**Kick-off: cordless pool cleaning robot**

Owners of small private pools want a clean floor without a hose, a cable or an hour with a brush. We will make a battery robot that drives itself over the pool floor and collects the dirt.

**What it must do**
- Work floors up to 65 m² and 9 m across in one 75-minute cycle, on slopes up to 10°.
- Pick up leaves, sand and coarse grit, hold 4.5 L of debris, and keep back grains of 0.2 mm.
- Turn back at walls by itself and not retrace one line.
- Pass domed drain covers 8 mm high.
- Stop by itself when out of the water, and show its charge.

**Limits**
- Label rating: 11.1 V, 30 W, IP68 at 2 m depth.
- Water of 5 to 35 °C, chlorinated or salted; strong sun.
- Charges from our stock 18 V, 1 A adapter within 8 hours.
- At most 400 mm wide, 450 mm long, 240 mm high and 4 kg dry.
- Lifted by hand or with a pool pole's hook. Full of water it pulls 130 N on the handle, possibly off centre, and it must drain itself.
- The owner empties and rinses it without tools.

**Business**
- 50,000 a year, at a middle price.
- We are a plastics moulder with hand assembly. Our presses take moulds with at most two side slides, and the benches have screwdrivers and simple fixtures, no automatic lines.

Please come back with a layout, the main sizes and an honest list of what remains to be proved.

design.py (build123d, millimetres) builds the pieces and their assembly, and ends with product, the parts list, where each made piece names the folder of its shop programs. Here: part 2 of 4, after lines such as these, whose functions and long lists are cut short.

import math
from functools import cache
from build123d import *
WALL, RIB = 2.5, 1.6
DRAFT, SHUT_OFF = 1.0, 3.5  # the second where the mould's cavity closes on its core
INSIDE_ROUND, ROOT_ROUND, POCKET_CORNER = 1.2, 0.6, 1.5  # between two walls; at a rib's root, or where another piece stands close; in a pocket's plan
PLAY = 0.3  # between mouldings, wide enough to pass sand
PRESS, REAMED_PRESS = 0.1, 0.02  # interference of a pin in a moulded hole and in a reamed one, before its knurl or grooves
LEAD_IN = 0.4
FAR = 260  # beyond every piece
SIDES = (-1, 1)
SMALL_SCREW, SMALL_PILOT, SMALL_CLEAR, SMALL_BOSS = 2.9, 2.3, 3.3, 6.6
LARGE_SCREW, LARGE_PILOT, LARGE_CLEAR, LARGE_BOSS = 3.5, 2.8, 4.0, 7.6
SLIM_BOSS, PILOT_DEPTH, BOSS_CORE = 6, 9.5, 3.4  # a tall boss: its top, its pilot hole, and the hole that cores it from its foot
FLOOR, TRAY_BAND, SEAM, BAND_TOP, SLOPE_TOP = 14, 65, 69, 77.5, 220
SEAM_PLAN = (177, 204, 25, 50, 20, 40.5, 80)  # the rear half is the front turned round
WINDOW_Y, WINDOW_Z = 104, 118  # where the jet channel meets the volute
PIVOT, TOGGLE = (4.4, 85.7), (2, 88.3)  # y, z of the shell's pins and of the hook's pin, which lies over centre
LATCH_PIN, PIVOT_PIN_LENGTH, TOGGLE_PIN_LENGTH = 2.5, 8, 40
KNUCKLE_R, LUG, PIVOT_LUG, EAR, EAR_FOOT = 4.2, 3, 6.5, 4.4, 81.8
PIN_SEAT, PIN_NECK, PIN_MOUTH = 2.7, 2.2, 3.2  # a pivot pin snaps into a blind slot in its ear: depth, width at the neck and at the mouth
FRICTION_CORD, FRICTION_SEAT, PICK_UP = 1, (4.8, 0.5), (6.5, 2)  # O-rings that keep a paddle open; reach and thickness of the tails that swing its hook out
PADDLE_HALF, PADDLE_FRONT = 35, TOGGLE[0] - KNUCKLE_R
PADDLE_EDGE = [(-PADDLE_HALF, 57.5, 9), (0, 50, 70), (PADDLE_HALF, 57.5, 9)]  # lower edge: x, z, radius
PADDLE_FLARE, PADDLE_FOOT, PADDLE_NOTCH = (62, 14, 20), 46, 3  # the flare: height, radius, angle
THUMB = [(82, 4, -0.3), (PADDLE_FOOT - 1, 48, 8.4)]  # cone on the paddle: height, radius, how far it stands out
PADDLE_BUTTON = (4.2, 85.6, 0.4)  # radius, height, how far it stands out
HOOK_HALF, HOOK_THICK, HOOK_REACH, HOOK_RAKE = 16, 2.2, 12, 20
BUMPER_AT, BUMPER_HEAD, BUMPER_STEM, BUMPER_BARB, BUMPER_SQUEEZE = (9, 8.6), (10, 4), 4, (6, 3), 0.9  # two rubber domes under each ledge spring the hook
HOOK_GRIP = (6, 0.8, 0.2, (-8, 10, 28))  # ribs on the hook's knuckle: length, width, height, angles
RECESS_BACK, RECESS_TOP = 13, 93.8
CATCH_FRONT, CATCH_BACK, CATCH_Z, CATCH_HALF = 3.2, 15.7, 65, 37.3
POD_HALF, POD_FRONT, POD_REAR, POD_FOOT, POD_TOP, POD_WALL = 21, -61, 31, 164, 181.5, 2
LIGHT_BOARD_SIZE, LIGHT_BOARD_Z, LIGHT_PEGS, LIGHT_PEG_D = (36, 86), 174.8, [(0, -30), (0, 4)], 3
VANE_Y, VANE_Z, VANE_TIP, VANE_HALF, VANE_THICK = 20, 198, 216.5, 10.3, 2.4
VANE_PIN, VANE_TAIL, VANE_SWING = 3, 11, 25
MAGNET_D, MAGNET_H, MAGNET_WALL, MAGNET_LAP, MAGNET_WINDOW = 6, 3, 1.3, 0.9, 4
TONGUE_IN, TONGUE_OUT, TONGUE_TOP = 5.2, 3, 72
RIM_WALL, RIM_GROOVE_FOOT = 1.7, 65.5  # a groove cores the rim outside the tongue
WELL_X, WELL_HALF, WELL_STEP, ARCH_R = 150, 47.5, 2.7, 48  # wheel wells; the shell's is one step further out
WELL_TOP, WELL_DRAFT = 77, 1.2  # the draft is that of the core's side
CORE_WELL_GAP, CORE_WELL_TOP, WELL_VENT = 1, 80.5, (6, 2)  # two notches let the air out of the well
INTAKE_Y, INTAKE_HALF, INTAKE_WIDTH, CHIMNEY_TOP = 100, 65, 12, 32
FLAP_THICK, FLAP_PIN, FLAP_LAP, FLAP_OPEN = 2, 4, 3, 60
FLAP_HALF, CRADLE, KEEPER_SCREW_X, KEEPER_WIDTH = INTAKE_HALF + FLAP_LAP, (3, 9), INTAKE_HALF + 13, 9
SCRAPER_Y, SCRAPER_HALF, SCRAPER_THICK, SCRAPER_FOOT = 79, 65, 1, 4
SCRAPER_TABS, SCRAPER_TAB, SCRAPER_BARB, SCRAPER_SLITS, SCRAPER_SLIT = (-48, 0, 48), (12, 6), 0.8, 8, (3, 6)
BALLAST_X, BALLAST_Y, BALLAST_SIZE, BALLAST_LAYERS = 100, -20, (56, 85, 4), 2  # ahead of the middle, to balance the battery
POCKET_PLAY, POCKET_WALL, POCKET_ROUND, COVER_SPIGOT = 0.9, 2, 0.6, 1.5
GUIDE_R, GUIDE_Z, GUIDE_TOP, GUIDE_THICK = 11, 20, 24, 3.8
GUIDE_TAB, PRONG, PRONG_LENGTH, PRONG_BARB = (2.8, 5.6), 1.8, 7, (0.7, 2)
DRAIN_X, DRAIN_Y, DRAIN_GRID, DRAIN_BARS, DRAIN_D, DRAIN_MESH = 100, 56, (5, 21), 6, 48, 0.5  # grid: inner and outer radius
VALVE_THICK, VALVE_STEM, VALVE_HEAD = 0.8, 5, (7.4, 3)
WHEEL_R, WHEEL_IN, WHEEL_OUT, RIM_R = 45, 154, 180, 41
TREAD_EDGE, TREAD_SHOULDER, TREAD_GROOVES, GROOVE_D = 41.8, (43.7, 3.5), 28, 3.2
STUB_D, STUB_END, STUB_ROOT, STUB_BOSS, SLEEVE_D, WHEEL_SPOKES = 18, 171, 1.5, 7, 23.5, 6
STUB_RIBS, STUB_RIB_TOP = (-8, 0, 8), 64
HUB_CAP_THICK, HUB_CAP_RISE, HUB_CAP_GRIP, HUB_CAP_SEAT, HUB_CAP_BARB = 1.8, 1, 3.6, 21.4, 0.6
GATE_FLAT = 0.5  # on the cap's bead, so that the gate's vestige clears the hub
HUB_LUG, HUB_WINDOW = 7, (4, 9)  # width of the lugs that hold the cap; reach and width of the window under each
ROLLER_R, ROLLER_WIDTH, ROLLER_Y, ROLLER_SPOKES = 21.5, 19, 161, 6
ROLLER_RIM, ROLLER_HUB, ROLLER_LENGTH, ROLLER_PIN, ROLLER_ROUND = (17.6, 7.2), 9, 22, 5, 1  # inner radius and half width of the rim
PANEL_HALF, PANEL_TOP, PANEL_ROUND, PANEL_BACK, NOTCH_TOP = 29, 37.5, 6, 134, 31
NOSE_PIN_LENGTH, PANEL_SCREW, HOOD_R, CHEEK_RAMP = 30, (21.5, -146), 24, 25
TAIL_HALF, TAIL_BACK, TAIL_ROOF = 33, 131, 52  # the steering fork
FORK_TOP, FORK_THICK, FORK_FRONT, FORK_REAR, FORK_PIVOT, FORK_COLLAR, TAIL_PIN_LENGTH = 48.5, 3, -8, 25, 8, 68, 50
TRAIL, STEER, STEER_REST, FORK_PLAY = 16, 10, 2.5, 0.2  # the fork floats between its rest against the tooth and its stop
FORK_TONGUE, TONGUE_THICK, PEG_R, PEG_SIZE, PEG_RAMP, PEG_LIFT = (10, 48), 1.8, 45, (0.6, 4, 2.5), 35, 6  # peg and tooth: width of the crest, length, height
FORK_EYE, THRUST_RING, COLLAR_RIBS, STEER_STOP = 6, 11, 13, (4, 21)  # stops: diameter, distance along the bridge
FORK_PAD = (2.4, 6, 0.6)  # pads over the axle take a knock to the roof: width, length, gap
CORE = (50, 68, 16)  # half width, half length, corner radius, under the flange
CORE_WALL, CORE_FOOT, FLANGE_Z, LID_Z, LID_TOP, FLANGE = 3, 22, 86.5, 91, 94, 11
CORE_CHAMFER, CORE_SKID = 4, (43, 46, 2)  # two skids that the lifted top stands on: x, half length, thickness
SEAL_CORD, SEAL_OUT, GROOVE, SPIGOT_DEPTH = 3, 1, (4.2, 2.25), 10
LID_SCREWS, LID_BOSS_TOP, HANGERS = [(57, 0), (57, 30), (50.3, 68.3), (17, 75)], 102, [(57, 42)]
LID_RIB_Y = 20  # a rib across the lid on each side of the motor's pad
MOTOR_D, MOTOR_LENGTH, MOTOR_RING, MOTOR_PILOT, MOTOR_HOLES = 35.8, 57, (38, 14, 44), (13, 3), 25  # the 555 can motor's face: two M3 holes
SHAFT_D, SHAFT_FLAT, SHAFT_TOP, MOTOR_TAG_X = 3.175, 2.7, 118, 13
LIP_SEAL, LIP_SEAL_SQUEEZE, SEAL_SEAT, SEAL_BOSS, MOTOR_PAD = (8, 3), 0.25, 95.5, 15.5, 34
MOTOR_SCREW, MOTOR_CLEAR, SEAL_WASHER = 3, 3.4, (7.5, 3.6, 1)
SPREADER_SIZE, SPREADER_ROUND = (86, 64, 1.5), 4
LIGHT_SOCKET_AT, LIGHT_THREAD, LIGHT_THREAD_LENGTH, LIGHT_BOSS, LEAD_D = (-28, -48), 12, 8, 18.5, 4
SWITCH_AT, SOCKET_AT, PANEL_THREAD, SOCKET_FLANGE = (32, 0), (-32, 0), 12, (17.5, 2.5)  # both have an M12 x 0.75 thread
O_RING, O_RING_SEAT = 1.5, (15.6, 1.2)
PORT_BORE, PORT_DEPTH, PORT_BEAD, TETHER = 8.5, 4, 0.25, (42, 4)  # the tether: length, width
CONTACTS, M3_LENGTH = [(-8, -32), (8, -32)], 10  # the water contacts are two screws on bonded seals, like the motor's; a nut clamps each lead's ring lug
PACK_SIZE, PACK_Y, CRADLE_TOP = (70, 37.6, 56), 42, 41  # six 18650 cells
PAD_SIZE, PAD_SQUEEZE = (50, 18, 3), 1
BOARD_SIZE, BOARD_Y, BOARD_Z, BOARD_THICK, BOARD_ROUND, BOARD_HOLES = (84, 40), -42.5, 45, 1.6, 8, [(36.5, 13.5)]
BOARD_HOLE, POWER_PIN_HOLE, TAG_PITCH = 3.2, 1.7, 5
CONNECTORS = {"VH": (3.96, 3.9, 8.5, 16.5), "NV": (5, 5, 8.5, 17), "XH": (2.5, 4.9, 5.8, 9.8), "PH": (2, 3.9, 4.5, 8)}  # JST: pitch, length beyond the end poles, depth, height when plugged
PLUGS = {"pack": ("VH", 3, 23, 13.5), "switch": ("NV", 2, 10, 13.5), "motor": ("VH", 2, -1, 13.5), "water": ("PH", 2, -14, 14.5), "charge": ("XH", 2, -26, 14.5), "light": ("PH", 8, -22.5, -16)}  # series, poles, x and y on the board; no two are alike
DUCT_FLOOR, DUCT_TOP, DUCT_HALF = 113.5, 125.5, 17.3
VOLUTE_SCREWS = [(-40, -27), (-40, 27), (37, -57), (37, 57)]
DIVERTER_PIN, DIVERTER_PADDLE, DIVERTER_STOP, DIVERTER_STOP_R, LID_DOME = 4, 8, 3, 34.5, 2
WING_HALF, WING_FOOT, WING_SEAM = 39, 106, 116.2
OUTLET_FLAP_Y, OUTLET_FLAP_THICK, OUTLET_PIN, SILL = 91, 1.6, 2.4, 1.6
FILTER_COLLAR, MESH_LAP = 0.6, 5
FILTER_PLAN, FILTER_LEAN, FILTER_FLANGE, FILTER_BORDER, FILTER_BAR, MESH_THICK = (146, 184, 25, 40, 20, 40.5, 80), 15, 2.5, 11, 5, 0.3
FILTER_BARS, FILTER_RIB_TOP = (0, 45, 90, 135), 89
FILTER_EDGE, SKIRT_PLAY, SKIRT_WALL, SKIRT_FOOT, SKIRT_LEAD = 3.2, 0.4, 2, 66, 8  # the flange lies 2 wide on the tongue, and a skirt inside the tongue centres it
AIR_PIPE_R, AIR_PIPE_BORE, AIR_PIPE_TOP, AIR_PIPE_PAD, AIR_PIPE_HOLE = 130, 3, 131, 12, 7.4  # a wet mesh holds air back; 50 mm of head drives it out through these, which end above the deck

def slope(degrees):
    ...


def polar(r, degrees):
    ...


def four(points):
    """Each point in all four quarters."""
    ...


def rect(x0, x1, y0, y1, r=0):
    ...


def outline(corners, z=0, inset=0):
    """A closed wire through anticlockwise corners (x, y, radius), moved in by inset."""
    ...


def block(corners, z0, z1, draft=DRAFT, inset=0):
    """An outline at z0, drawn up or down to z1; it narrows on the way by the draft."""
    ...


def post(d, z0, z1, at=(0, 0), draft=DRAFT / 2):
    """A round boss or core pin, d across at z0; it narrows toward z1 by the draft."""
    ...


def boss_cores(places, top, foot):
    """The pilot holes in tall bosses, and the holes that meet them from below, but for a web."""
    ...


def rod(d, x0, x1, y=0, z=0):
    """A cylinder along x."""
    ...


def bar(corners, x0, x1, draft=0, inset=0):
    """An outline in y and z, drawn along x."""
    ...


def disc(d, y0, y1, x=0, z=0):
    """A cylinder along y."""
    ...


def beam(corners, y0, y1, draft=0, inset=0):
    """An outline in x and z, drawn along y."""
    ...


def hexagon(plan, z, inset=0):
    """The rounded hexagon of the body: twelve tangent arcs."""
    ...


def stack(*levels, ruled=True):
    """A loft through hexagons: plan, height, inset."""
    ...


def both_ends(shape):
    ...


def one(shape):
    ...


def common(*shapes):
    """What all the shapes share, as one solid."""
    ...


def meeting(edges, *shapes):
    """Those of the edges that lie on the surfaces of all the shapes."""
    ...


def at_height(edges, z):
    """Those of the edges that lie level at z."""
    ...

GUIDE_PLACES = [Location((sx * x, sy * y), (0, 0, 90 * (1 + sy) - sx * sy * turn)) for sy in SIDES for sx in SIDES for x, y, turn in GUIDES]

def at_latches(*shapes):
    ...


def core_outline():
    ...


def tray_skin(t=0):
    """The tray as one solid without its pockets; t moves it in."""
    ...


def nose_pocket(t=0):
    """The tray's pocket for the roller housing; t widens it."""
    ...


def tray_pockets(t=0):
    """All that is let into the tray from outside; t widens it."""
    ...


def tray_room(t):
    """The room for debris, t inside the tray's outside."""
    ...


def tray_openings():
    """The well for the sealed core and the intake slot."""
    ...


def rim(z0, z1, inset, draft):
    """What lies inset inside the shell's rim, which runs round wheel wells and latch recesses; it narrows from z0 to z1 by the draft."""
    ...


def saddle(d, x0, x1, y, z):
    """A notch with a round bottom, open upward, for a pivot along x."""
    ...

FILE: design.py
def make_vane():
    """Leans in the passing water; the magnet moulded into its tail rights it at a wall. The origin is on its pivot."""
    boss = MAGNET_D / 2 + MAGNET_WALL
    with BuildPart() as vane:
        with BuildSketch(Plane.XZ) as blade:
            Polygon((-VANE_HALF, VANE_TIP - VANE_Z), (-VANE_HALF, -VANE_PIN), (-MAGNET_D / 2, -VANE_TAIL), (MAGNET_D / 2, -VANE_TAIL), (VANE_HALF, -VANE_PIN), (VANE_HALF, VANE_TIP - VANE_Z), align=None)
            fillet(blade.vertices().group_by(Axis.Y)[-1], 2)
        extrude(amount=VANE_THICK / 2, both=True)
        Cylinder(VANE_PIN / 2, 2 * (VANE_HALF + LEAD_IN + WALL), rotation=(0, 90, 0))
        with BuildSketch(Plane.XZ):
            with Locations((0, -VANE_TAIL)):
                Circle(boss)
        extrude(amount=MAGNET_H / 2 + MAGNET_LAP, both=True, taper=DRAFT)
        # the magnet, and the marks of the two pins that hold it in the mould
        add([disc(MAGNET_D, -MAGNET_H / 2, MAGNET_H / 2, z=-VANE_TAIL), disc(MAGNET_WINDOW, -MAGNET_H, MAGNET_H, z=-VANE_TAIL)], mode=Mode.SUBTRACT)
    return vane.part


# ================================================================ Latches, in a latch's own frame

HOOK_FACE = PADDLE_FRONT + WALL + LEAD_IN
BUMPER_R = ((BUMPER_HEAD[0] / 2)**2 + BUMPER_HEAD[1]**2) / (2 * BUMPER_HEAD[1])


def paddle_form(t=0):
    """All that lies behind the paddle's face; t moves it back."""
    z, r, angle = PADDLE_FLARE
    face = [(PADDLE_FRONT, RECESS_TOP), (PADDLE_FRONT, z, r), (PADDLE_FRONT - (z - PADDLE_FOOT) * slope(angle), PADDLE_FOOT), (FAR, PADDLE_FOOT), (FAR, RECESS_TOP)]
    cone = Solid.make_loft([Wire.make_circle(r, Plane((0, PADDLE_FRONT - out + r, z))) for z, r, out in THUMB], ruled=True)
    return one(bar(face, -FAR, FAR).fuse(cone)).moved(Location((0, t, 0)))


def pivot_hole(side):
    """The blind hole for the pivot pin in one end of a paddle, with the seat of its friction ring."""
    d, depth = FRICTION_SEAT
    return one(rod(LATCH_PIN + PLAY / 2, side * (PADDLE_HALF + PLAY + PIN_SEAT - PIVOT_PIN_LENGTH - PRESS), side * FAR, *PIVOT).fuse(rod(d, side * (PADDLE_HALF - depth), side * FAR, *PIVOT)))


def make_latch_paddle():
    (y, z), back = TOGGLE, PADDLE_FRONT + WALL
    inner, outer = HOOK_HALF + PLAY, PADDLE_HALF - PIVOT_LUG
    knuckle = [(PADDLE_FRONT, z - KNUCKLE_R), (y + KNUCKLE_R, z - KNUCKLE_R + PLAY, 3.8), (y + KNUCKLE_R, z + KNUCKLE_R - PRESS, 4), (PADDLE_FRONT, z + KNUCKLE_R, KNUCKLE_R - PRESS)]
    lug = [(back - 1, EAR_FOOT - LEAD_IN), (PIVOT[0] + 3.4, EAR_FOOT, 3), (PIVOT[0] + 3.4, PIVOT[1] + 2.6, 3), (y, z + 2), (back - 1, z)]
    seat = z + HOOK_FACE + HOOK_THICK - y - inner * slope(DRAFT / 2)  # where the swung hook's shoulders meet the tails
    tail = [(y, seat), (y + PICK_UP[0], seat), (y + PICK_UP[0], seat + PICK_UP[1], 1), (y, seat + PICK_UP[1] + PLAY)]
    with BuildPart() as paddle:
        add(paddle_form())
        add(paddle_form(WALL), mode=Mode.SUBTRACT)
        add(beam([*PADDLE_EDGE, (PADDLE_HALF, z), (-PADDLE_HALF, z)], -FAR, 0), mode=Mode.INTERSECT)
        add(disc(2 * PADDLE_BUTTON[0], PADDLE_FRONT - PADDLE_BUTTON[2], back - 1, z=PADDLE_BUTTON[1]))
        # knuckles, cored from behind between their lugs
        add([bar(knuckle, -PADDLE_HALF, PADDLE_HALF), *(bar(lug, s * (outer - 1), s * PADDLE_HALF) for s in SIDES), bar(tail, -outer, outer)])
        add([beam(rect(*sorted((s * (inner + LUG), s * outer)), BAND_TOP, z + KNUCKLE_R - WALL), back, RECESS_BACK, -DRAFT) for s in SIDES], mode=Mode.SUBTRACT)
        # room for the hook's knuckle
        add(beam(rect(-inner, inner, BAND_TOP, RECESS_TOP), back, RECESS_BACK, -DRAFT), mode=Mode.SUBTRACT)
        add([rod(2 * (KNUCKLE_R + HOOK_GRIP[2] + PLAY), -inner, inner, y, z), beam(rect(-inner, inner, z - PADDLE_NOTCH, RECESS_TOP), -RECESS_BACK, back)], mode=Mode.SUBTRACT)
        add([rod(LATCH_PIN + PLAY / 2, -FAR, FAR, y, z), *(pivot_hole(s) for s in SIDES)], mode=Mode.SUBTRACT)
    return paddle.part


def make_latch_hook():
    """The link that the paddle draws up against the tray's bumpers."""
    (y, z), inner = TOGGLE, HOOK_FACE + HOOK_THICK

    def seat(at):
        return CATCH_Z - BUMPER_HEAD[1] + BUMPER_R - (BUMPER_R - BUMPER_SQUEEZE) / math.cos(math.radians(HOOK_RAKE)) + (at - BUMPER_AT[1]) * slope(HOOK_RAKE)

    profile = [(HOOK_FACE, seat(HOOK_FACE) - WALL - PLAY, 2), (HOOK_REACH, seat(HOOK_REACH) - WALL, 1), (HOOK_REACH, seat(HOOK_REACH), 0.6), (inner, seat(inner), 0.8), (inner, z - 2), (HOOK_FACE, z - 2)]
    length, width, height, angles = HOOK_GRIP
    with BuildPart() as hook:
        add(bar(profile, 0, HOOK_HALF + LUG, DRAFT / 2))
        add(beam(rect(HOOK_HALF, FAR, z - KNUCKLE_R - PLAY, FAR), -FAR, FAR), mode=Mode.SUBTRACT)
        with BuildSketch(Plane.YZ):
            with Locations(TOGGLE):
                Circle(KNUCKLE_R)
        extrude(amount=HOOK_HALF, taper=DRAFT)
        with BuildSketch(Plane.YZ):
            with Locations(*((y - (KNUCKLE_R + height - width / 2) * math.cos(a), z + (KNUCKLE_R + height - width / 2) * math.sin(a)) for a in map(math.radians, angles))):
                Circle(width / 2)
        extrude(amount=length / 2, taper=2 * DRAFT)
        mirror(about=Plane.YZ)
        add(rod(LATCH_PIN - REAMED_PRESS, -HOOK_HALF, HOOK_HALF, y, z), mode=Mode.SUBTRACT)
    return hook.part


# ================================================================ Tray and running gear

FLAP_Y, FLAP_Z = INTAKE_Y - INTAKE_WIDTH / 2 - WALL - FLAP_PIN / 2 - 2 * PLAY, CHIMNEY_TOP + FLAP_THICK
KEEPER_Z = FLAP_Z + FLAP_PIN / 2 + PLAY
KEEPER_EDGE = FLAP_Y + (KEEPER_Z - FLAP_Z) / slope(FLAP_OPEN)  # the open flap meets it
KEEPER_SCREWS = [(s * KEEPER_SCREW_X, KEEPER_WIDTH / 2 - KEEPER_EDGE) for s in SIDES]
TRAY_FLOOR = FLOOR + WALL
BALLAST_TOP = TRAY_FLOOR + BALLAST_LAYERS * BALLAST_SIZE[2]
POCKET_TOP = BALLAST_TOP + COVER_SPIGOT
STEER_Y = ROLLER_Y - TRAIL
STEER_AXIS = Axis((0, STEER_Y, 0), (0, 0, 1))


def stub_axle():
    """The right wheel's axle, and its cores: the pilot hole, and four pockets that leave a tube with a cross of webs."""
    along, r = Location((0, 0, WHEEL_R), (0, 90, 0)), STUB_D / 2
    with BuildPart() as stub:
        with BuildSketch(Plane.XZ) as profile:
            Polygon((0, WELL_X - 1), (r + STUB_ROOT + PRESS, WELL_X - 1), (r + STUB_ROOT + PRESS, WELL_X), (r, WELL_X), (r - (STUB_END - WELL_X) * slope(DRAFT / 2), STUB_END - LEAD_IN), (r - 2 * LEAD_IN, STUB_END), (0, STUB_END), align=None)
            fillet(profile.vertices().sort_by_distance((r, WELL_X))[0], STUB_ROOT)
        revolve(axis=Axis.Z)
    ring = post(STUB_D - 2 * WALL, STUB_END, WELL_X).cut(post(STUB_BOSS - PLAY, STUB_END, WELL_X, draft=-DRAFT / 2))
    webs = [block(rect(-r, r, -RIB / 2, RIB / 2), STUB_END, WELL_X, -DRAFT / 2).rotate(Axis.Z, turn) for turn in (0, 90)]
    return stub.part.moved(along), [core.moved(along) for core in (post(LARGE_PILOT, STUB_END, WELL_X + 2 * WALL), *ring.cut(*webs).solids())]


def stub_rib_plan(z):
    """A rib behind the right axle at height z, rounded into the wall of the well."""
    wall, half = WELL_X - WALL + PRESS / 2 - (WELL_TOP - z) * slope(WELL_DRAFT), RIB / 2 - PRESS + (TONGUE_TOP - z) * slope(DRAFT / 2)
    flank = [(0, -half), (wall, -half, INSIDE_ROUND), (wall, -half - RIB), (wall + 1, -half - RIB)]
    return outline([*flank, *((x, -y, *r) for x, y, *r in reversed(flank))], z)


def ballast_outline():
    width, length, corner = BALLAST_SIZE
    return rect(-width / 2, width / 2, -length / 2, length / 2, corner)


def peg(z, rise):
    """The fork's peg (rise 1) or the tray's tooth (rise -1), standing on z. The flanks are ramps, so that a twist of the hand clicks the one over the other."""
    crest, length, height = PEG_SIZE
    root = crest / 2 + height * slope(PEG_RAMP)
    return beam([(-root, z), (root, z), (crest / 2, z + rise * height), (-crest / 2, z + rise * height)][::rise], PEG_R - length / 2, PEG_R + length / 2)


def guide_socket():
    """The slot that a guide's prongs snap through."""
    thick, width = GUIDE_TAB
    return block(rect(-thick / 2, thick / 2, -width / 2, width / 2), GUIDE_TOP + PRONG_LENGTH, GUIDE_TOP - 1, -DRAFT, -PRESS)


def fork_bore():
    return post(FORK_PIVOT + FORK_PLAY, TAIL_ROOF, FORK_COLLAR, (0, STEER_Y), 0.6 * DRAFT)


def rim_groove():
    return rim(SEAM, RIM_GROOVE_FOOT, RIM_WALL, DRAFT).cut(stack((SEAM_PLAN, 0, TONGUE_OUT + 1), (SEAM_PLAN, BAND_TOP, TONGUE_OUT + 1)))


def make_tray():
    tongue = rim(RIM_GROOVE_FOOT, TONGUE_TOP, TONGUE_OUT - PRESS, DRAFT)
    slot = rect(-INTAKE_HALF, INTAKE_HALF, -INTAKE_Y - INTAKE_WIDTH / 2, INTAKE_WIDTH / 2 - INTAKE_Y, 2)
    cradle = block(rect(FLAP_HALF + LEAD_IN, FLAP_HALF + LEAD_IN + CRADLE[0], FLAP_Y - CRADLE[1] / 2, FLAP_Y + CRADLE[1] / 2), KEEPER_Z, FLOOR + 1, -DRAFT / 2)
    stops = [post(STEER_STOP[0], FORK_TOP - FORK_THICK, TAIL_ROOF + 1, (s * STEER_STOP[1], STEER_Y + FORK_REAR + STEER_STOP[0] / 2), -DRAFT / 2).rotate(STEER_AXIS, s * STEER) for s in SIDES]
    ballast_wall = block(ballast_outline(), POCKET_TOP, FLOOR + 1, -DRAFT, -POCKET_PLAY - POCKET_WALL).cut(block(ballast_outline(), POCKET_TOP, FLOOR + 1, DRAFT, -POCKET_PLAY))
    stub, stub_cores = stub_axle()
    toe = BALLAST_X + BALLAST_SIZE[0] / 2 + POCKET_PLAY + POCKET_WALL
    gusset = beam([(toe - 1, FLOOR), (WELL_X, FLOOR), (WELL_X, STUB_RIB_TOP), (WELL_X - 3 * WALL, STUB_RIB_TOP), (toe + 1, WHEEL_R - STUB_D / 2), (toe + PLAY, POCKET_TOP - 1), (toe - 1, POCKET_TOP - 1)], -FAR, FAR)
    stub_rib = common(Solid.make_loft([stub_rib_plan(z) for z in (FLOOR + 1, TONGUE_TOP)], ruled=True), gusset)
    stub_ribs = [stub_rib.moved(Location((0, y))) for y in STUB_RIBS]
    with BuildSketch(Plane.XY.offset(FLOOR)) as grid:
        Circle(DRAIN_GRID[1])
        Circle(DRAIN_GRID[0], mode=Mode.SUBTRACT)
        with PolarLocations(0, DRAIN_BARS // 2, angular_range=180):
            Rectangle(DRAIN_D, WALL, mode=Mode.SUBTRACT)
        fillet(grid.vertices(), 0.8)
        Circle(VALVE_STEM / 2)
    drain = [*extrude(grid.sketch, WALL).solids(), post(DRAIN_D + PLAY, TRAY_FLOOR - DRAIN_MESH, TRAY_FLOOR, draft=0)]
    with BuildPart() as tray:
        add(tray_skin())
        for cut in tray_pockets():
            add(cut, mode=Mode.SUBTRACT)
        # ledges that the hooks catch, the tongue and the inside
        add(at_latches(block(rect(-PADDLE_HALF - 2 * PLAY, PADDLE_HALF + 2 * PLAY, -CATCH_BACK, CATCH_FRONT), SEAM, CATCH_Z - 1, -DRAFT)), mode=Mode.SUBTRACT)
        add(at_latches(*(post(BUMPER_STEM, CATCH_Z, SEAM, (s * BUMPER_AT[0], BUMPER_AT[1]), 0) for s in SIDES)), mode=Mode.SUBTRACT)
        add(rim_groove(), mode=Mode.SUBTRACT)
        add(tongue)
        add(tray_room(WALL), mode=Mode.SUBTRACT)
        # well for the sealed core, and a chimney over the intake
        add([block(core_outline(), CORE_WELL_TOP, FLOOR + 1, -DRAFT, -CORE_WELL_GAP - WALL), block(slot, CHIMNEY_TOP, FLOOR + 1, -DRAFT, -WALL)])
        fillet(tray.edges(Select.NEW), INSIDE_ROUND)
        add(tray_openings(), mode=Mode.SUBTRACT)
        add(block(rect(-WELL_VENT[0] / 2, WELL_VENT[0] / 2, -INTAKE_Y, INTAKE_Y), CORE_WELL_TOP - WELL_VENT[1], CORE_WELL_TOP, -3 * DRAFT), mode=Mode.SUBTRACT)
        # pockets for the ballast
        add([ballast_wall.moved(Location((s * BALLAST_X, BALLAST_Y))) for s in SIDES])
        fillet(tray.edges(Select.NEW), POCKET_ROUND)
        # saddles for the flap, and bosses for its keeper
        web = block(rect(INTAKE_HALF - FLAP_LAP, FLAP_HALF + 1, FLAP_Y + 2, FLAP_Y + CRADLE[1] / 2 - PRESS), CHIMNEY_TOP - PLAY, FLOOR + 1, -DRAFT / 2)
        cradle = one(cradle.cut(saddle(FLAP_PIN + PLAY, 0, FAR, FLAP_Y, FLAP_Z)).fuse(web))
        add([half.rotate(Axis.Z, 180) for half in (cradle, cradle.mirror(Plane.YZ))])
        add([post(SMALL_BOSS, KEEPER_Z, FLOOR + 1, at, -DRAFT / 2) for at in KEEPER_SCREWS])
        add(boss_cores(KEEPER_SCREWS, KEEPER_Z, FLOOR), mode=Mode.SUBTRACT)
        # slots for the scraper's tabs
        with Locations(*((x, -SCRAPER_Y, FLOOR) for x in SCRAPER_TABS)):
            Box(SCRAPER_TAB[0], SCRAPER_THICK + 2 * PRESS, 2 * WALL + 1, mode=Mode.SUBTRACT)
        # two grids through which it drains when it is lifted out
        add([cut.moved(Location((s * DRAIN_X, DRAIN_Y))) for cut in drain for s in SIDES], mode=Mode.SUBTRACT)
        # sockets for the guides' prongs
        with Locations(*GUIDE_PLACES):
            add(block(rect(-GUIDE_TAB[0] / 2, GUIDE_TAB[0] / 2, -GUIDE_TAB[1] / 2, GUIDE_TAB[1] / 2, 0.1), GUIDE_TOP + PRONG_LENGTH - PRESS, GUIDE_TOP + 1, -DRAFT, -RIB))
            add(guide_socket(), mode=Mode.SUBTRACT)
        # axles of the side wheels, with ribs behind them
        add([shape for part in (stub, *stub_ribs) for shape in both_ends(part)])
        add([shape for core in stub_cores for shape in both_ends(core)], mode=Mode.SUBTRACT)
        # holes for the roller housing's screws
        add([post(SMALL_CLEAR, PANEL_TOP - 1, PANEL_TOP + 2 * WALL, (s * PANEL_SCREW[0], PANEL_SCREW[1]), 0) for s in SIDES], mode=Mode.SUBTRACT)
        # the steering fork's bearing, the tooth that keeps it to the side chosen, and its stops
        add(post(FORK_PIVOT + 2 * WALL - PLAY, FORK_COLLAR, TAIL_ROOF + 1, (0, STEER_Y), -DRAFT))
        with Locations((0, STEER_Y)), PolarLocations(0, 4):
            add(block(rect(FORK_PIVOT / 2 + 1, COLLAR_RIBS, -RIB / 2, RIB / 2), FORK_COLLAR - 1, TAIL_ROOF + 1, -DRAFT))
        add(fork_bore(), mode=Mode.SUBTRACT)
        add([peg(TAIL_ROOF, -1).moved(Location((0, STEER_Y))), *stops])
    return tray.part


def roller_notch():
    half = ROLLER_LENGTH / 2 + PLAY
    foot = half + NOTCH_TOP * slope(DRAFT / 2)
    return beam([(-foot, 0), (foot, 0), (half, NOTCH_TOP, 2), (-half, NOTCH_TOP, 2)], -FAR, 0)


def before_ramp():
    """All that lies ahead of the slope on which the housing's cheeks end."""
    return bar([(-FAR, 0), (-PANEL_BACK + FLOOR * slope(CHEEK_RAMP), 0), (-PANEL_BACK - (PANEL_TOP - FLOOR) * slope(CHEEK_RAMP), PANEL_TOP), (-FAR, PANEL_TOP)], -FAR, FAR)


def nose_cheeks():
    return common(block(rect(-NOSE_PIN_LENGTH / 2, NOSE_PIN_LENGTH / 2, -FAR, 0), NOTCH_TOP - 2, FLOOR + 1, -DRAFT / 2), before_ramp())


def make_roller_housing():
    """The panel in the nose; behind it two cheeks carry the roller's pin"""
    with BuildPart() as housing:
        add(nose_pocket(-PLAY))
        add(tray_skin(), mode=Mode.INTERSECT)
        add(tray_skin(WALL), mode=Mode.SUBTRACT)
        add(common(nose_cheeks(), tray_skin(WALL / 2)))
        add(roller_notch(), mode=Mode.SUBTRACT)
        add(rod(ROLLER_PIN - 2 * REAMED_PRESS, -NOSE_PIN_LENGTH, NOSE_PIN_LENGTH, -ROLLER_Y, ROLLER_R), mode=Mode.SUBTRACT)
        for s in SIDES:
            at = (s * PANEL_SCREW[0], PANEL_SCREW[1])
            add(post(SLIM_BOSS, PANEL_TOP, FLOOR + 1, at, -DRAFT))
            add(boss_cores([at], PANEL_TOP, FLOOR), mode=Mode.SUBTRACT)
    return housing.part

def make_roller():
    """About z, its middle at the origin."""
    (rim, half), hub, end = ROLLER_RIM, ROLLER_HUB / 2, ROLLER_LENGTH / 2
    spoke = block(rect(0, ROLLER_R, -RIB * 0.7, RIB * 0.7), 0, ROLLER_WIDTH, DRAFT)
    # the pockets between hub, rim and spokes
    with BuildPart() as pockets:
        with BuildSketch(Plane.XZ):
            Polygon((hub + 4 * PRESS, WALL / 2), (rim, WALL / 2), (rim + PLAY, end), (hub + 2 * PRESS, end), align=None)
        revolve(axis=Axis.Z)
        with PolarLocations(0, ROLLER_SPOKES):
            add(spoke, mode=Mode.SUBTRACT)
        fillet([edge for edge in pockets.edges() if (edge @ 0.5).Z < end - PLAY], ROLLER_ROUND)
    with BuildPart() as roller:
        with BuildSketch(Plane.XZ):
            with BuildLine():
                bore = ROLLER_PIN / 2 + PLAY / 2
                TangentArc((ROLLER_R, 0), (rim + 1, half), tangent=(0, 1))
                Line((rim + 1, half), (rim - PRESS, half))
                ThreePointArc((rim - PRESS, half), ((hub + rim) / 2 + 1, ROLLER_WIDTH / 2 - PLAY), (hub, ROLLER_WIDTH / 2))
                Polyline((hub, ROLLER_WIDTH / 2), (hub - PRESS / 2, end), (bore + LEAD_IN, end), (bore + PRESS, end - LEAD_IN), (bore, 0), (ROLLER_R, 0))
            make_face()
        revolve(axis=Axis.Z)
        add(pockets.part, mode=Mode.SUBTRACT)
        mirror(about=Plane.XY)
    return roller.part


def make_steering_fork():
    """A castor for the tail rollers; the origin is on the floor under its pivot. Nose first they trail, and the robot runs nearly straight.
    Tail first they lead and swing over to a stop, and the run curves. The peg on the sprung tongue keeps the fork to the left or the right"""
    inner, under = ROLLER_LENGTH + 2 * PLAY, FORK_TOP - FORK_THICK
    outer, foot = inner + FORK_THICK, ROLLER_R - FORK_EYE
    cheeks = [(TRAIL - FORK_EYE, foot, FORK_EYE - PLAY), (TRAIL + FORK_EYE, foot, FORK_EYE - PLAY), (FORK_REAR, under), (FORK_REAR, FORK_TOP), (FORK_FRONT, FORK_TOP), (FORK_FRONT, under)]
    pad_width, pad_length, pad_gap = FORK_PAD
    with BuildPart() as fork:
        add(bar(cheeks, -outer, outer))
        add(block(rect(-inner, inner, -FAR, FAR), foot, under, DRAFT / 2), mode=Mode.SUBTRACT)
        add(rod(ROLLER_PIN - PRESS, -FAR, FAR, TRAIL, ROLLER_R), mode=Mode.SUBTRACT)
        # tongue and peg
        with BuildSketch(Plane.XY.offset(FORK_TOP)):
            RectangleRounded(*FORK_TONGUE, 2, align=(Align.CENTER, Align.MIN))
        extrude(amount=-TONGUE_THICK)
        add(peg(FORK_TOP, 1))
        # pads over the axle
        with BuildSketch(Plane.XY.offset(FORK_TOP)):
            with Locations(*((s * (inner + outer) / 2, TRAIL) for s in SIDES)):
                SlotOverall(pad_length, pad_width, rotation=90)
        extrude(amount=TAIL_ROOF - FORK_TOP - pad_gap, taper=DRAFT)
        # thrust shoulder and pivot
        add([post(THRUST_RING, FORK_TOP, TAIL_ROOF, draft=DRAFT), post(FORK_PIVOT, TAIL_ROOF, FORK_COLLAR + PLAY, draft=0.6 * DRAFT)])
        add([post(LARGE_PILOT + PRESS, FORK_COLLAR + PLAY, under, draft=0.6 * DRAFT), post(THRUST_RING - 2 * WALL, under, TAIL_ROOF - 1, draft=4 * DRAFT)], mode=Mode.SUBTRACT)
    return fork.part


WHEEL_WIDTH = WHEEL_OUT - WHEEL_IN
WEB_TOP = STUB_END - WHEEL_IN - PLAY
RIM_EDGE = RIM_R - WHEEL_WIDTH / 2 * slope(DRAFT)
CAP_BORE, BEAD_TOP = RIM_R - WALL, HUB_CAP_SEAT + 1.2  # the cap's bead snaps in behind six lugs


def hub_windows():
    """Through these the mould's core forms the undersides of the lugs; they flare on the three sides where it closes on the cavity."""
    reach, width = HUB_WINDOW
    top = BEAD_TOP + PRESS
    flare, draft = top * slope(SHUT_OFF), top * slope(DRAFT / 2)
    window = Solid.make_loft([outline(rect(CAP_BORE - reach, CAP_BORE + PRESS, -width / 2, width / 2, 0.5), top),
                              outline(rect(CAP_BORE - reach - flare, CAP_BORE + PRESS + draft, -width / 2 - flare, width / 2 + flare, 0.5), 0)], ruled=True)
    return [window.rotate(Axis.Z, 360 * (k + 0.5) / WHEEL_SPOKES) for k in range(WHEEL_SPOKES)]


def make_wheel_hub():
    """About z, which points outward; the tread's inner face is z = 0"""
    foot, web = WELL_X + PLAY / 2 - WHEEL_IN, WEB_TOP - WALL
    bore, catch = (STUB_D + PLAY) / 2, BEAD_TOP + PRESS
    with BuildPart() as lug:
        with BuildSketch(Plane.XZ):
            Polygon((CAP_BORE - HUB_CAP_BARB, catch), (CAP_BORE + 1, catch), (CAP_BORE + 1, WHEEL_WIDTH), (CAP_BORE + LEAD_IN, WHEEL_WIDTH), (CAP_BORE - HUB_CAP_BARB, BEAD_TOP + 1), align=None)
        revolve(axis=Axis.Z)
        add(block(rect(0, RIM_R, -HUB_LUG / 2, HUB_LUG / 2), catch, WHEEL_WIDTH), mode=Mode.INTERSECT)
    with BuildPart() as hub:
        with BuildSketch(Plane.XZ):
            Polygon((bore + STUB_ROOT, foot), (SLEEVE_D / 2, foot), (SLEEVE_D / 2 + PLAY, web), (CAP_BORE - PLAY, web), (CAP_BORE, 0), (RIM_EDGE, 0), (RIM_R, WHEEL_WIDTH / 2), (RIM_EDGE, WHEEL_WIDTH),
                    (CAP_BORE + 2 * PLAY, WHEEL_WIDTH), (CAP_BORE, HUB_CAP_SEAT), (CAP_BORE - 1, HUB_CAP_SEAT), (CAP_BORE - 1 - PRESS, WEB_TOP),
                    (bore - (WEB_TOP - foot) * slope(DRAFT / 2), WEB_TOP), (bore, foot + STUB_ROOT), align=None)
        revolve(axis=Axis.Z)
        with PolarLocations(0, WHEEL_SPOKES):
            add(block(rect(SLEEVE_D / 2 - 1, CAP_BORE + 1, -RIB / 2, RIB / 2), 2, web + 1, -DRAFT / 2))
        with PolarLocations(0, WHEEL_SPOKES, 180 / WHEEL_SPOKES):
            add(lug.part)
        add(hub_windows(), mode=Mode.SUBTRACT)
    return hub.part


def make_tread():
    (r, z), middle = TREAD_SHOULDER, WHEEL_WIDTH / 2
    with BuildPart() as tread:
        with BuildSketch(Plane.XZ):
            with BuildLine():
                Spline((TREAD_EDGE, 0), (r, z), (WHEEL_R, middle), (r, WHEEL_WIDTH - z), (TREAD_EDGE, WHEEL_WIDTH))
                Polyline((TREAD_EDGE, WHEEL_WIDTH), (RIM_EDGE, WHEEL_WIDTH), (RIM_R, middle), (RIM_EDGE, 0), (TREAD_EDGE, 0))
            make_face()
        revolve(axis=Axis.Z)
        groove = one(post(GROOVE_D, middle, 0, draft=-DRAFT).fuse(post(GROOVE_D, middle, WHEEL_WIDTH, draft=-DRAFT)))
        with PolarLocations(WHEEL_R, TREAD_GROOVES, 180 / TREAD_GROOVES):
            add(groove, mode=Mode.SUBTRACT)
    return tread.part


def make_hub_cap():
    """Snaps into the hub and covers the wheel's screw"""
    bead, edge = CAP_BORE - PRESS, HUB_CAP_SEAT + HUB_CAP_GRIP
    r = bead - HUB_CAP_BARB
    inner = r - RIB
    with BuildPart() as cap:
        with BuildSketch(Plane.XZ):
            with BuildLine():
                TangentArc((0, edge + HUB_CAP_RISE), (r, edge), tangent=(1, 0))
                Polyline((r, edge), (r, BEAD_TOP), (bead, BEAD_TOP), (bead, HUB_CAP_SEAT + LEAD_IN), (bead - LEAD_IN, HUB_CAP_SEAT), (inner, HUB_CAP_SEAT), (inner - PRESS, edge - HUB_CAP_THICK))
                TangentArc((0, edge + HUB_CAP_RISE - HUB_CAP_THICK), (inner - PRESS, edge - HUB_CAP_THICK), tangent=(1, 0))
                Line((0, edge + HUB_CAP_RISE - HUB_CAP_THICK), (0, edge + HUB_CAP_RISE))
            make_face()
        revolve(axis=Axis.Z)
        split(bisect_by=Plane.YZ.offset(bead - GATE_FLAT), keep=Keep.BOTTOM)
    return cap.part


def make_guide():
    """A round fin that lifts the tray over drain covers."""
    with BuildPart() as guide:
        with Locations((0, 0, GUIDE_Z)):
            Cylinder(GUIDE_R, GUIDE_THICK, rotation=(0, 90, 0))
        fillet(guide.edges().filter_by(GeomType.CIRCLE), GUIDE_THICK / 2 - LEAD_IN)
        split(bisect_by=Plane.XY.offset(GUIDE_TOP), keep=Keep.BOTTOM)
        # two barbed prongs
        with BuildSketch(Plane.YZ):
            (barb, rise), edge, catch = PRONG_BARB, GUIDE_TAB[1] / 2, GUIDE_TOP + PRONG_LENGTH
            Polygon((edge - PRONG, GUIDE_TOP), (edge, GUIDE_TOP), (edge, catch), (edge + barb, catch), (edge + barb, catch + PLAY), (edge - LEAD_IN, catch + rise), (edge - PRONG + LEAD_IN, catch + rise), align=None)
            mirror(about=Plane.YZ)
        extrude(amount=GUIDE_TAB[0] / 2, both=True)
    return guide.part


def make_intake_flap():
    """Lies on its chimney and lifts in the suction; the origin is on its pivot"""
    reach = INTAKE_Y + INTAKE_WIDTH / 2 + FLAP_LAP - FLAP_Y
    with BuildPart() as flap:
        with BuildSketch() as plate:
            Rectangle(2 * FLAP_HALF, reach, align=(Align.CENTER, Align.MIN))
            fillet(plate.vertices().group_by(Axis.Y)[-1], 2 * FLAP_LAP)
        extrude(amount=-FLAP_THICK)
        Cylinder(FLAP_PIN / 2, 2 * (FLAP_HALF + LEAD_IN + CRADLE[0]), rotation=(0, 90, 0))
    return flap.part


def make_drain_valve():
    """An umbrella under a drain: the suction holds it shut, and the water in a lifted robot bends it down. Its head holds the mesh. The origin is on the tray's underside"""
    stem, (head, rise) = VALVE_STEM / 2, VALVE_HEAD
    with BuildPart() as valve:
        with BuildSketch(Plane.XZ):
            Polygon((0, -VALVE_THICK - 1), (stem, -VALVE_THICK - 1), (stem + 2, -VALVE_THICK), (DRAIN_D / 2, -VALVE_THICK), (DRAIN_D / 2, 0), (stem, 0), (stem, WALL), (head / 2, WALL), (head / 2, WALL + LEAD_IN),
                    (stem - 1, WALL + rise), (0, WALL + rise), align=None)
        revolve(axis=Axis.Z)
    return valve.part


def make_flap_keeper():
    """Closes a flap's saddles and stops it when open"""
    with BuildPart() as keeper:
        with BuildSketch():
            RectangleRounded(2 * KEEPER_SCREW_X + KEEPER_WIDTH, KEEPER_WIDTH, 2)
            with GridLocations(2 * KEEPER_SCREW_X, 0, 2, 1):
                Circle(SMALL_CLEAR / 2, mode=Mode.SUBTRACT)
        extrude(amount=WALL)
        with BuildSketch(Plane.XY.offset(WALL)):
            SlotOverall(2 * FLAP_HALF, RIB + LEAD_IN)
        extrude(amount=2 * WALL, taper=DRAFT)
    return keeper.part


def scraper_outline():
    """The blade with its barbed tabs and its slits, as it is cut from sheet; y is the height above the floor."""
    (width, head), (slit, depth) = SCRAPER_TAB, SCRAPER_SLIT
    points = [(-SCRAPER_HALF, SCRAPER_FOOT)]
    for k in range(SCRAPER_SLITS):
        x = SCRAPER_HALF * (2 * (k + 1) / (SCRAPER_SLITS + 1) - 1)
        points += [(x - slit / 2, SCRAPER_FOOT), (x - slit / 2, SCRAPER_FOOT + depth), (x + slit / 2, SCRAPER_FOOT + depth), (x + slit / 2, SCRAPER_FOOT)]
    points += [(SCRAPER_HALF, SCRAPER_FOOT), (SCRAPER_HALF, FLOOR)]
    tab = [(width / 2, FLOOR), (width / 2, TRAY_FLOOR), (width / 2 + SCRAPER_BARB, TRAY_FLOOR), (width / 2 - 2 * SCRAPER_BARB, TRAY_FLOOR + head)]
    for x in reversed(SCRAPER_TABS):
        points += [*((x + u, z) for u, z in tab), *((x - u, z) for u, z in reversed(tab))]
    return [*points, (-SCRAPER_HALF, FLOOR)]


def make_scraper():
    """A limp skirt beside an intake, so that the suction sweeps under it; it folds back over a drain cover"""
    with BuildPart() as scraper:
        with BuildSketch():
            Polygon(*scraper_outline(), align=None)
        extrude(amount=SCRAPER_THICK)
    return scraper.part


def make_ballast():
    """Lies sealed in a pocket of the tray and holds the robot on the floor"""
    with BuildPart() as ballast:
        with BuildSketch():
            RectangleRounded(*BALLAST_SIZE)
        extrude(amount=BALLAST_SIZE[2])
    return ballast.part


def make_ballast_cover():
    """Welded all round onto its pocket; its spigot locates it and holds the plates down. The origin is on the weld, whose ridge has melted away"""
    with BuildPart() as cover:
        add(block(ballast_outline(), 0, POCKET_WALL, inset=-POCKET_PLAY - POCKET_WALL))
        add(block(ballast_outline(), 0, -COVER_SPIGOT, 3 * DRAFT, PRESS - POCKET_PLAY))
        add(block(ballast_outline(), 0, -COVER_SPIGOT, -3 * DRAFT, RIB - POCKET_PLAY), mode=Mode.SUBTRACT)
    return cover.part


# ================================================================ Filter

FILTER_TOP = CORE_WELL_TOP + WALL
AIR_PIPES = four([polar(AIR_PIPE_R, FILTER_BARS[1])])


def filter_pan(t=0):
    """The raised part of the filter: its outside, or with t the room under it."""
    z0, z1 = TONGUE_TOP - t, FILTER_TOP - t
    return stack((FILTER_PLAN, z0, t * (1 - slope(FILTER_LEAN))), (FILTER_PLAN, z1, t + (z1 - TONGUE_TOP) * slope(FILTER_LEAN)))


def make_filter_mesh():
    with BuildPart() as mesh:
        extrude(Face(hexagon(FILTER_PLAN, CORE_WELL_TOP, FILTER_BORDER - MESH_LAP), [outline(core_outline(), CORE_WELL_TOP, -MESH_LAP)]), MESH_THICK, dir=(0, 0, 1))
        with Locations(*((*at, FILTER_TOP) for at in AIR_PIPES)):
            Hole(AIR_PIPE_BORE / 2 + RIB)
    return mesh.part


def air_bores():
    return [post(AIR_PIPE_BORE, AIR_PIPE_TOP, CORE_WELL_TOP, at, -0.6 * DRAFT) for at in AIR_PIPES]


def make_filter_frame():
    skirt, within = rim(TONGUE_TOP, SKIRT_FOOT, TONGUE_IN + SKIRT_PLAY, SKIRT_LEAD), rim(TONGUE_TOP, SKIRT_FOOT, TONGUE_IN + SKIRT_PLAY + SKIRT_WALL, -DRAFT)
    # beside latches and wheels the skirt's corners are rounded, as the tongue's are
    corners = at_latches(*(Vertex(s * (PADDLE_HALF + TONGUE_IN), TONGUE_IN, TONGUE_TOP) for s in SIDES))
    corners += [Vertex(*at, TONGUE_TOP) for at in four([(SEAM_PLAN[0] - TONGUE_IN, WELL_HALF + TONGUE_IN)])]
    upright = ShapeList(edge for edge in skirt.edges() if SKIRT_FOOT + 1 < (edge @ 0.5).Z < TONGUE_TOP - 1)
    skirt = skirt.fillet(INSIDE_ROUND, [upright.sort_by_distance(corner)[0] for corner in corners])
    field = stack((FILTER_PLAN, FILTER_TOP - 1, 2 * WALL), (FILTER_PLAN, FILTER_RIB_TOP, FILTER_BORDER)).cut(block(core_outline(), CORE_WELL_TOP, LID_Z, -FILTER_LEAN, -FLANGE))
    flank = [(RIB, FILTER_TOP - 1), (RIB, FILTER_TOP), (RIB / 2 + (FILTER_RIB_TOP - FILTER_TOP) * slope(DRAFT), FILTER_TOP, ROOT_ROUND), (RIB / 2, FILTER_RIB_TOP)]
    ribs = [bar([*flank, *((-y, *rest) for y, *rest in reversed(flank))], -FAR, FAR).rotate(Axis.Z, angle) for angle in FILTER_BARS]
    with BuildSketch(Plane.XY.offset(CORE_WELL_TOP)) as windows:
        add(Face(hexagon(FILTER_PLAN, 0, FILTER_BORDER), [outline(core_outline(), 0, -FILTER_BORDER)]))
        for angle in FILTER_BARS:
            Rectangle(2 * FAR, FILTER_BAR, rotation=angle, mode=Mode.SUBTRACT)
        with Locations(*AIR_PIPES):
            Circle(AIR_PIPE_PAD / 2, mode=Mode.SUBTRACT)
    with BuildPart() as frame:
        add(rim(TONGUE_TOP, TONGUE_TOP + FILTER_FLANGE, FILTER_EDGE, 2 * DRAFT))
        add(skirt.cut(within))
        fillet(meeting(at_height(frame.edges(), TONGUE_TOP), within), SKIRT_WALL / 4)
        add(filter_pan())
        fillet(frame.edges(Select.NEW), ROOT_ROUND)
        add(filter_pan(WALL), mode=Mode.SUBTRACT)
        fillet(at_height(frame.edges(), CORE_WELL_TOP), INSIDE_ROUND)
        extrude(windows.sketch, WALL, dir=(0, 0, 1), mode=Mode.SUBTRACT)
        # ribs that stiffen the bars against the suction, and the air pipes
        add([half for rib in ribs for half in rib.intersect(field).solids()])
        add([post(AIR_PIPE_BORE + 2, AIR_PIPE_TOP, FILTER_TOP - 1, at, -1.5 * DRAFT) for at in AIR_PIPES])
        add(air_bores(), mode=Mode.SUBTRACT)
        # the collar that the core's flange presses onto the tray's well
        add(block(core_outline(), FILTER_TOP - 1, FLANGE_Z, DRAFT, -FILTER_COLLAR - WALL))
        fillet(frame.edges(Select.NEW), INSIDE_ROUND)
        add(block(core_outline(), CORE_WELL_TOP - 1, FLANGE_Z, -DRAFT, -FILTER_COLLAR), mode=Mode.SUBTRACT)
        add(make_filter_mesh(), mode=Mode.SUBTRACT)
    return frame.part


# ================================================================ Sealed core

CORE_FLOOR = CORE_FOOT + CORE_WALL
DUCT_FOOT = DUCT_FLOOR - WALL
DUCT_END = WINDOW_Y - PLAY - LEAD_IN
PACK_TOP = CORE_FLOOR + PACK_SIZE[2]
MOTOR_Z = LID_Z - SPREADER_SIZE[2]
PORT_Z, TETHER_AT = CORE_FOOT - SOCKET_FLANGE[1], (SOCKET_AT[0], SOCKET_AT[1] - TETHER[0])
BOARD_SCREWS = [(x, BOARD_Y + y) for x, y in four(BOARD_HOLES)]
DIVERTER_TOP = DUCT_TOP + LID_DOME - PLAY
OUTLET_FLAP_Z = DUCT_TOP - OUTLET_PIN / 2 - PLAY / 2
OUTLET_FLAP_LENGTH = OUTLET_FLAP_Z - DUCT_FLOOR - PLAY


def seal_groove():
    width, depth = GROOVE
    return one(block(core_outline(), LID_Z - depth, LID_Z, 0, -SEAL_OUT - width / 2).cut(block(core_outline(), FLANGE_Z, LID_TOP, 0, -SEAL_OUT + width / 2)))


def tub_body(top, foot, inset, chamfer):
    """The tub's outside or inside; the chamfer on its foot leads it into the filter's collar."""
    lean = (top - foot - chamfer) * slope(DRAFT)
    return Solid.make_loft([outline(core_outline(), z, inset + more) for z, more in ((top, 0), (foot + chamfer, lean), (foot, lean + chamfer))], ruled=True)


def make_core_tub():
    half_x, half_y = PACK_SIZE[0] / 2 + PLAY, PACK_SIZE[1] / 2 + PLAY
    cradle = [rect(-half_x + 10, half_x - 10, PACK_Y - half_y - RIB, PACK_Y - half_y)]
    cradle += [rect(*sorted((s * half_x, s * (CORE[0] - CORE_WALL))), PACK_Y - RIB / 2, PACK_Y + RIB / 2) for s in SIDES]
    cradle += [rect(s * half_x / 2 - RIB / 2, s * half_x / 2 + RIB / 2, PACK_Y + half_y, CORE[1] - CORE_WALL) for s in SIDES]
    with BuildPart() as tub:
        add([tub_body(FLANGE_Z, CORE_FOOT, 0, CORE_CHAMFER), block(core_outline(), LID_Z, FLANGE_Z, inset=-FLANGE)])
        add(tub_body(LID_Z, CORE_FLOOR, CORE_WALL - PRESS, CORE_CHAMFER / 2), mode=Mode.SUBTRACT)
        add(seal_groove(), mode=Mode.SUBTRACT)
        with BuildSketch(Plane.XY.offset(FLANGE_Z)):
            with Locations(*four(LID_SCREWS)):
                Circle(SMALL_CLEAR / 2)
            with Locations(*four(HANGERS)):
                Circle(LARGE_CLEAR / 2)
        extrude(amount=LID_Z - FLANGE_Z, mode=Mode.SUBTRACT)
        # cradle for the battery, bosses for the board
        add([block(rib, CRADLE_TOP, CORE_FLOOR - 1, -DRAFT / 2) for rib in cradle])
        add([post(SLIM_BOSS, BOARD_Z, CORE_FLOOR - 1, at, -DRAFT) for at in BOARD_SCREWS])
        add(boss_cores(BOARD_SCREWS, BOARD_Z, CORE_FOOT), mode=Mode.SUBTRACT)
        # underneath: switch and socket on their O-rings, two water contacts, and a blind boss for the plug's tether
        with Locations(*(Plane((*at, CORE_FOOT), z_dir=(0, 0, -1)) for at in (SWITCH_AT, SOCKET_AT))):
            CounterBoreHole((PANEL_THREAD + PLAY / 2) / 2, O_RING_SEAT[0] / 2, O_RING_SEAT[1], 2 * CORE_WALL)
        add([post(MOTOR_CLEAR, CORE_FOOT, CORE_FLOOR, at, 0) for at in CONTACTS], mode=Mode.SUBTRACT)
        add([post(SMALL_BOSS, PORT_Z, CORE_FOOT + 1, TETHER_AT, -DRAFT), post(SMALL_BOSS, PORT_Z + PILOT_DEPTH + WALL, CORE_FLOOR - 1, TETHER_AT, -DRAFT)])
        add(post(SMALL_PILOT, PORT_Z, PORT_Z + PILOT_DEPTH, TETHER_AT), mode=Mode.SUBTRACT)
        # skids, which keep button and plug off the ground when the top is set down
        x, half, thick = CORE_SKID
        runner = bar([(-half, FLOOR, 3), (half, FLOOR, 3), (half + CORE_FLOOR - FLOOR, CORE_FLOOR), (FLOOR - CORE_FLOOR - half, CORE_FLOOR)], 0, FAR)
        add(both_ends(common(block(rect(x - thick / 2, x + thick / 2, -FAR, FAR), CORE_FOOT + PLAY, FLOOR - 1), runner)))
    return tub.part


def lid_pilots():
    return [post(SMALL_PILOT, LID_Z, LID_BOSS_TOP - RIB, at) for at in four(LID_SCREWS)]


def make_core_lid():
    seal_top = SEAL_SEAT + 2 * LIP_SEAL[1] + LEAD_IN
    pad = rect(-PAD_SIZE[0] / 2 + 3, PAD_SIZE[0] / 2 - 3, PACK_Y - PAD_SIZE[1] / 2 + 3, PACK_Y + PAD_SIZE[1] / 2 - 3, 3)
    pad_top = PACK_TOP + PAD_SIZE[2] - PAD_SQUEEZE
    with BuildPart() as lid:
        extrude(Face(outline(core_outline(), LID_Z, -FLANGE)), LID_TOP - LID_Z, dir=(0, 0, 1))
        # spigot in the tub, deep so that it stiffens the lid between its screws, and the rib that presses the battery's pad
        for ring, foot, inset in ((core_outline(), LID_Z - SPIGOT_DEPTH, CORE_WALL + PLAY / 2), (pad, pad_top, 0)):
            add(block(ring, LID_Z, foot, inset=inset).cut(block(ring, LID_Z, foot, -DRAFT, inset + RIB + PLAY)))
        # the motor's seat, and above it the bore for two lip seals
        with BuildSketch(Plane.XZ):
            Polygon((0, LID_TOP), (MOTOR_PAD / 2 + 1, LID_TOP), (MOTOR_PAD / 2, SEAL_SEAT), (SEAL_BOSS / 2, SEAL_SEAT), (SEAL_BOSS / 2 - PLAY, seal_top), (0, seal_top), align=None)
        revolve(axis=Axis.Z)
        with BuildSketch(Plane.XZ):
            pilot, bore, shaft = (MOTOR_PILOT[0] + PRESS) / 2, (LIP_SEAL[0] - LIP_SEAL_SQUEEZE) / 2, SHAFT_D / 2 + 2 * PLAY
            Polygon((0, LID_Z), (pilot + LEAD_IN, LID_Z), (pilot, LID_Z + LEAD_IN), (pilot, LID_Z + MOTOR_PILOT[1] + PRESS), (shaft, LID_Z + MOTOR_PILOT[1] + PRESS), (shaft, SEAL_SEAT),
                    (bore - 2 * LIP_SEAL[1] * slope(0.6 * DRAFT), SEAL_SEAT), (bore, seal_top - LEAD_IN), (bore + LEAD_IN, seal_top), (0, seal_top), align=None)
        revolve(axis=Axis.Z, mode=Mode.SUBTRACT)
        # two ribs from wall to wall, so that the pressure of the pool doesn't push the motor's seat in and the impeller onto the volute's floor
        add([block(rect(-CORE[0], CORE[0], s * LID_RIB_Y - RIB / 2, s * LID_RIB_Y + RIB / 2), LID_BOSS_TOP, LID_Z + 1, -DRAFT / 2) for s in SIDES])
        fillet(lid.edges(Select.NEW), ROOT_ROUND)
        with Locations(*((s * MOTOR_HOLES / 2, 0, SEAL_SEAT) for s in SIDES)):
            Hole(MOTOR_CLEAR / 2)
        with Locations(*((*at, LID_TOP) for at in four(HANGERS))):
            Hole(LARGE_CLEAR / 2)
        # blind bosses for the flange's screws and for the volute
        add([post(SMALL_BOSS, LID_BOSS_TOP, LID_Z + 1, at, -DRAFT) for at in four(LID_SCREWS)])
        add([post(SMALL_BOSS, DUCT_FOOT, LID_Z + 1, at, -DRAFT) for at in VOLUTE_SCREWS])
        add([*lid_pilots(), *boss_cores(VOLUTE_SCREWS, DUCT_FOOT, LID_Z)], mode=Mode.SUBTRACT)
        # the M12 x 1.5 thread for the light's socket, with a seat for its O-ring
        add(post(LIGHT_BOSS, LID_Z + 1, LID_TOP - LIGHT_THREAD_LENGTH, LIGHT_SOCKET_AT, DRAFT))
        with Locations((*LIGHT_SOCKET_AT, LID_TOP)):
            CounterBoreHole(LIGHT_THREAD / 2, O_RING_SEAT[0] / 2, O_RING_SEAT[1])
    return lid.part


def make_core_seal():
    """A 140 x 3 O-ring of soft silicone as it lies in the tub's groove, where the lid squeezes it by a quarter."""
    z = LID_Z - GROOVE[1] + SEAL_CORD / 2
    with BuildPart() as seal:
        with BuildSketch(Plane.XZ):
            with Locations((CORE[0] + SEAL_OUT, z)):
                Circle(SEAL_CORD / 2)
        sweep(path=outline(core_outline(), z, -SEAL_OUT))
    return seal.part


def make_port_plug():
    """Keeps the charging socket's pins clean and dry: a hollow spigot with one bead, on a tether. The origin is at the socket's mouth."""
    (length, width), disc_d = TETHER, SOCKET_FLANGE[0]
    r, bead, bore = (PORT_BORE - PLAY) / 2, PORT_BORE / 2 + PORT_BEAD, PORT_BORE / 2 - RIB + PLAY
    with BuildPart() as plug:
        with BuildSketch():
            Circle(disc_d / 2)
            Rectangle(width, length, align=(Align.CENTER, Align.MAX))
            with Locations((0, disc_d / 2)):  # tab to pull it by
                SlotOverall(disc_d, disc_d / 2, rotation=90)
            with Locations((0, -length)):
                Circle(width)
                Circle(SMALL_CLEAR / 2, mode=Mode.SUBTRACT)
        extrude(amount=-RIB)
        with BuildSketch(Plane.XZ):
            Polygon((bore - PRESS, 0), (r, 0), (r, PORT_DEPTH - 2.2), (bead, PORT_DEPTH - 1.6), (bead, PORT_DEPTH - 1.2), (r - PLAY, PORT_DEPTH), (bore, PORT_DEPTH), align=None)
        revolve(axis=Axis.Z)
    return plug.part


def spreader_holes():
    return [(MOTOR_PILOT[0] + PLAY, (0, 0)), *((MOTOR_CLEAR, (s * MOTOR_HOLES / 2, 0)) for s in SIDES)]


def make_heat_spreader():
    """Leads the motor's heat into the middle of the lid, which the pumped water washes."""
    with BuildPart() as spreader:
        with BuildSketch():
            RectangleRounded(*SPREADER_SIZE[:2], SPREADER_ROUND)
            for d, at in spreader_holes():
                with Locations(at):
                    Circle(d / 2, mode=Mode.SUBTRACT)
        extrude(amount=SPREADER_SIZE[2])
    return spreader.part


def make_battery_pad():
    with BuildPart() as pad:
        with BuildSketch():
            RectangleRounded(*PAD_SIZE[:2], 2)
        extrude(amount=PAD_SIZE[2])
    return pad.part


def make_main_board():
    with BuildPart() as board:
        with BuildSketch():
            RectangleRounded(*BOARD_SIZE, BOARD_ROUND)
            with Locations(*four(BOARD_HOLES)):
                Circle(BOARD_HOLE / 2, mode=Mode.SUBTRACT)
            for series, poles, x, y in PLUGS.values():
                if series in ("VH", "NV"):
                    with Locations((x, y)), GridLocations(CONNECTORS[series][0], 0, poles, 1):
                        Circle(POWER_PIN_HOLE / 2, mode=Mode.SUBTRACT)
        extrude(amount=BOARD_THICK)
    return board.part


def make_light_board():
    with BuildPart() as board:
        with BuildSketch():
            with Locations((0, (POD_FRONT + POD_REAR) / 2)):
                RectangleRounded(*LIGHT_BOARD_SIZE, 2)
            with Locations(*LIGHT_PEGS):
                Circle(LIGHT_PEG_D / 2, mode=Mode.SUBTRACT)
        extrude(amount=BOARD_THICK)
    return board.part


# ================================================================ Pump


def wings(z0, z1, half=WING_HALF):
    """The plates that close the shell's windows round the outlets."""
    return both_ends(block(rect(-half, half, -DUCT_END, WALL - DUCT_END), z0, z1))
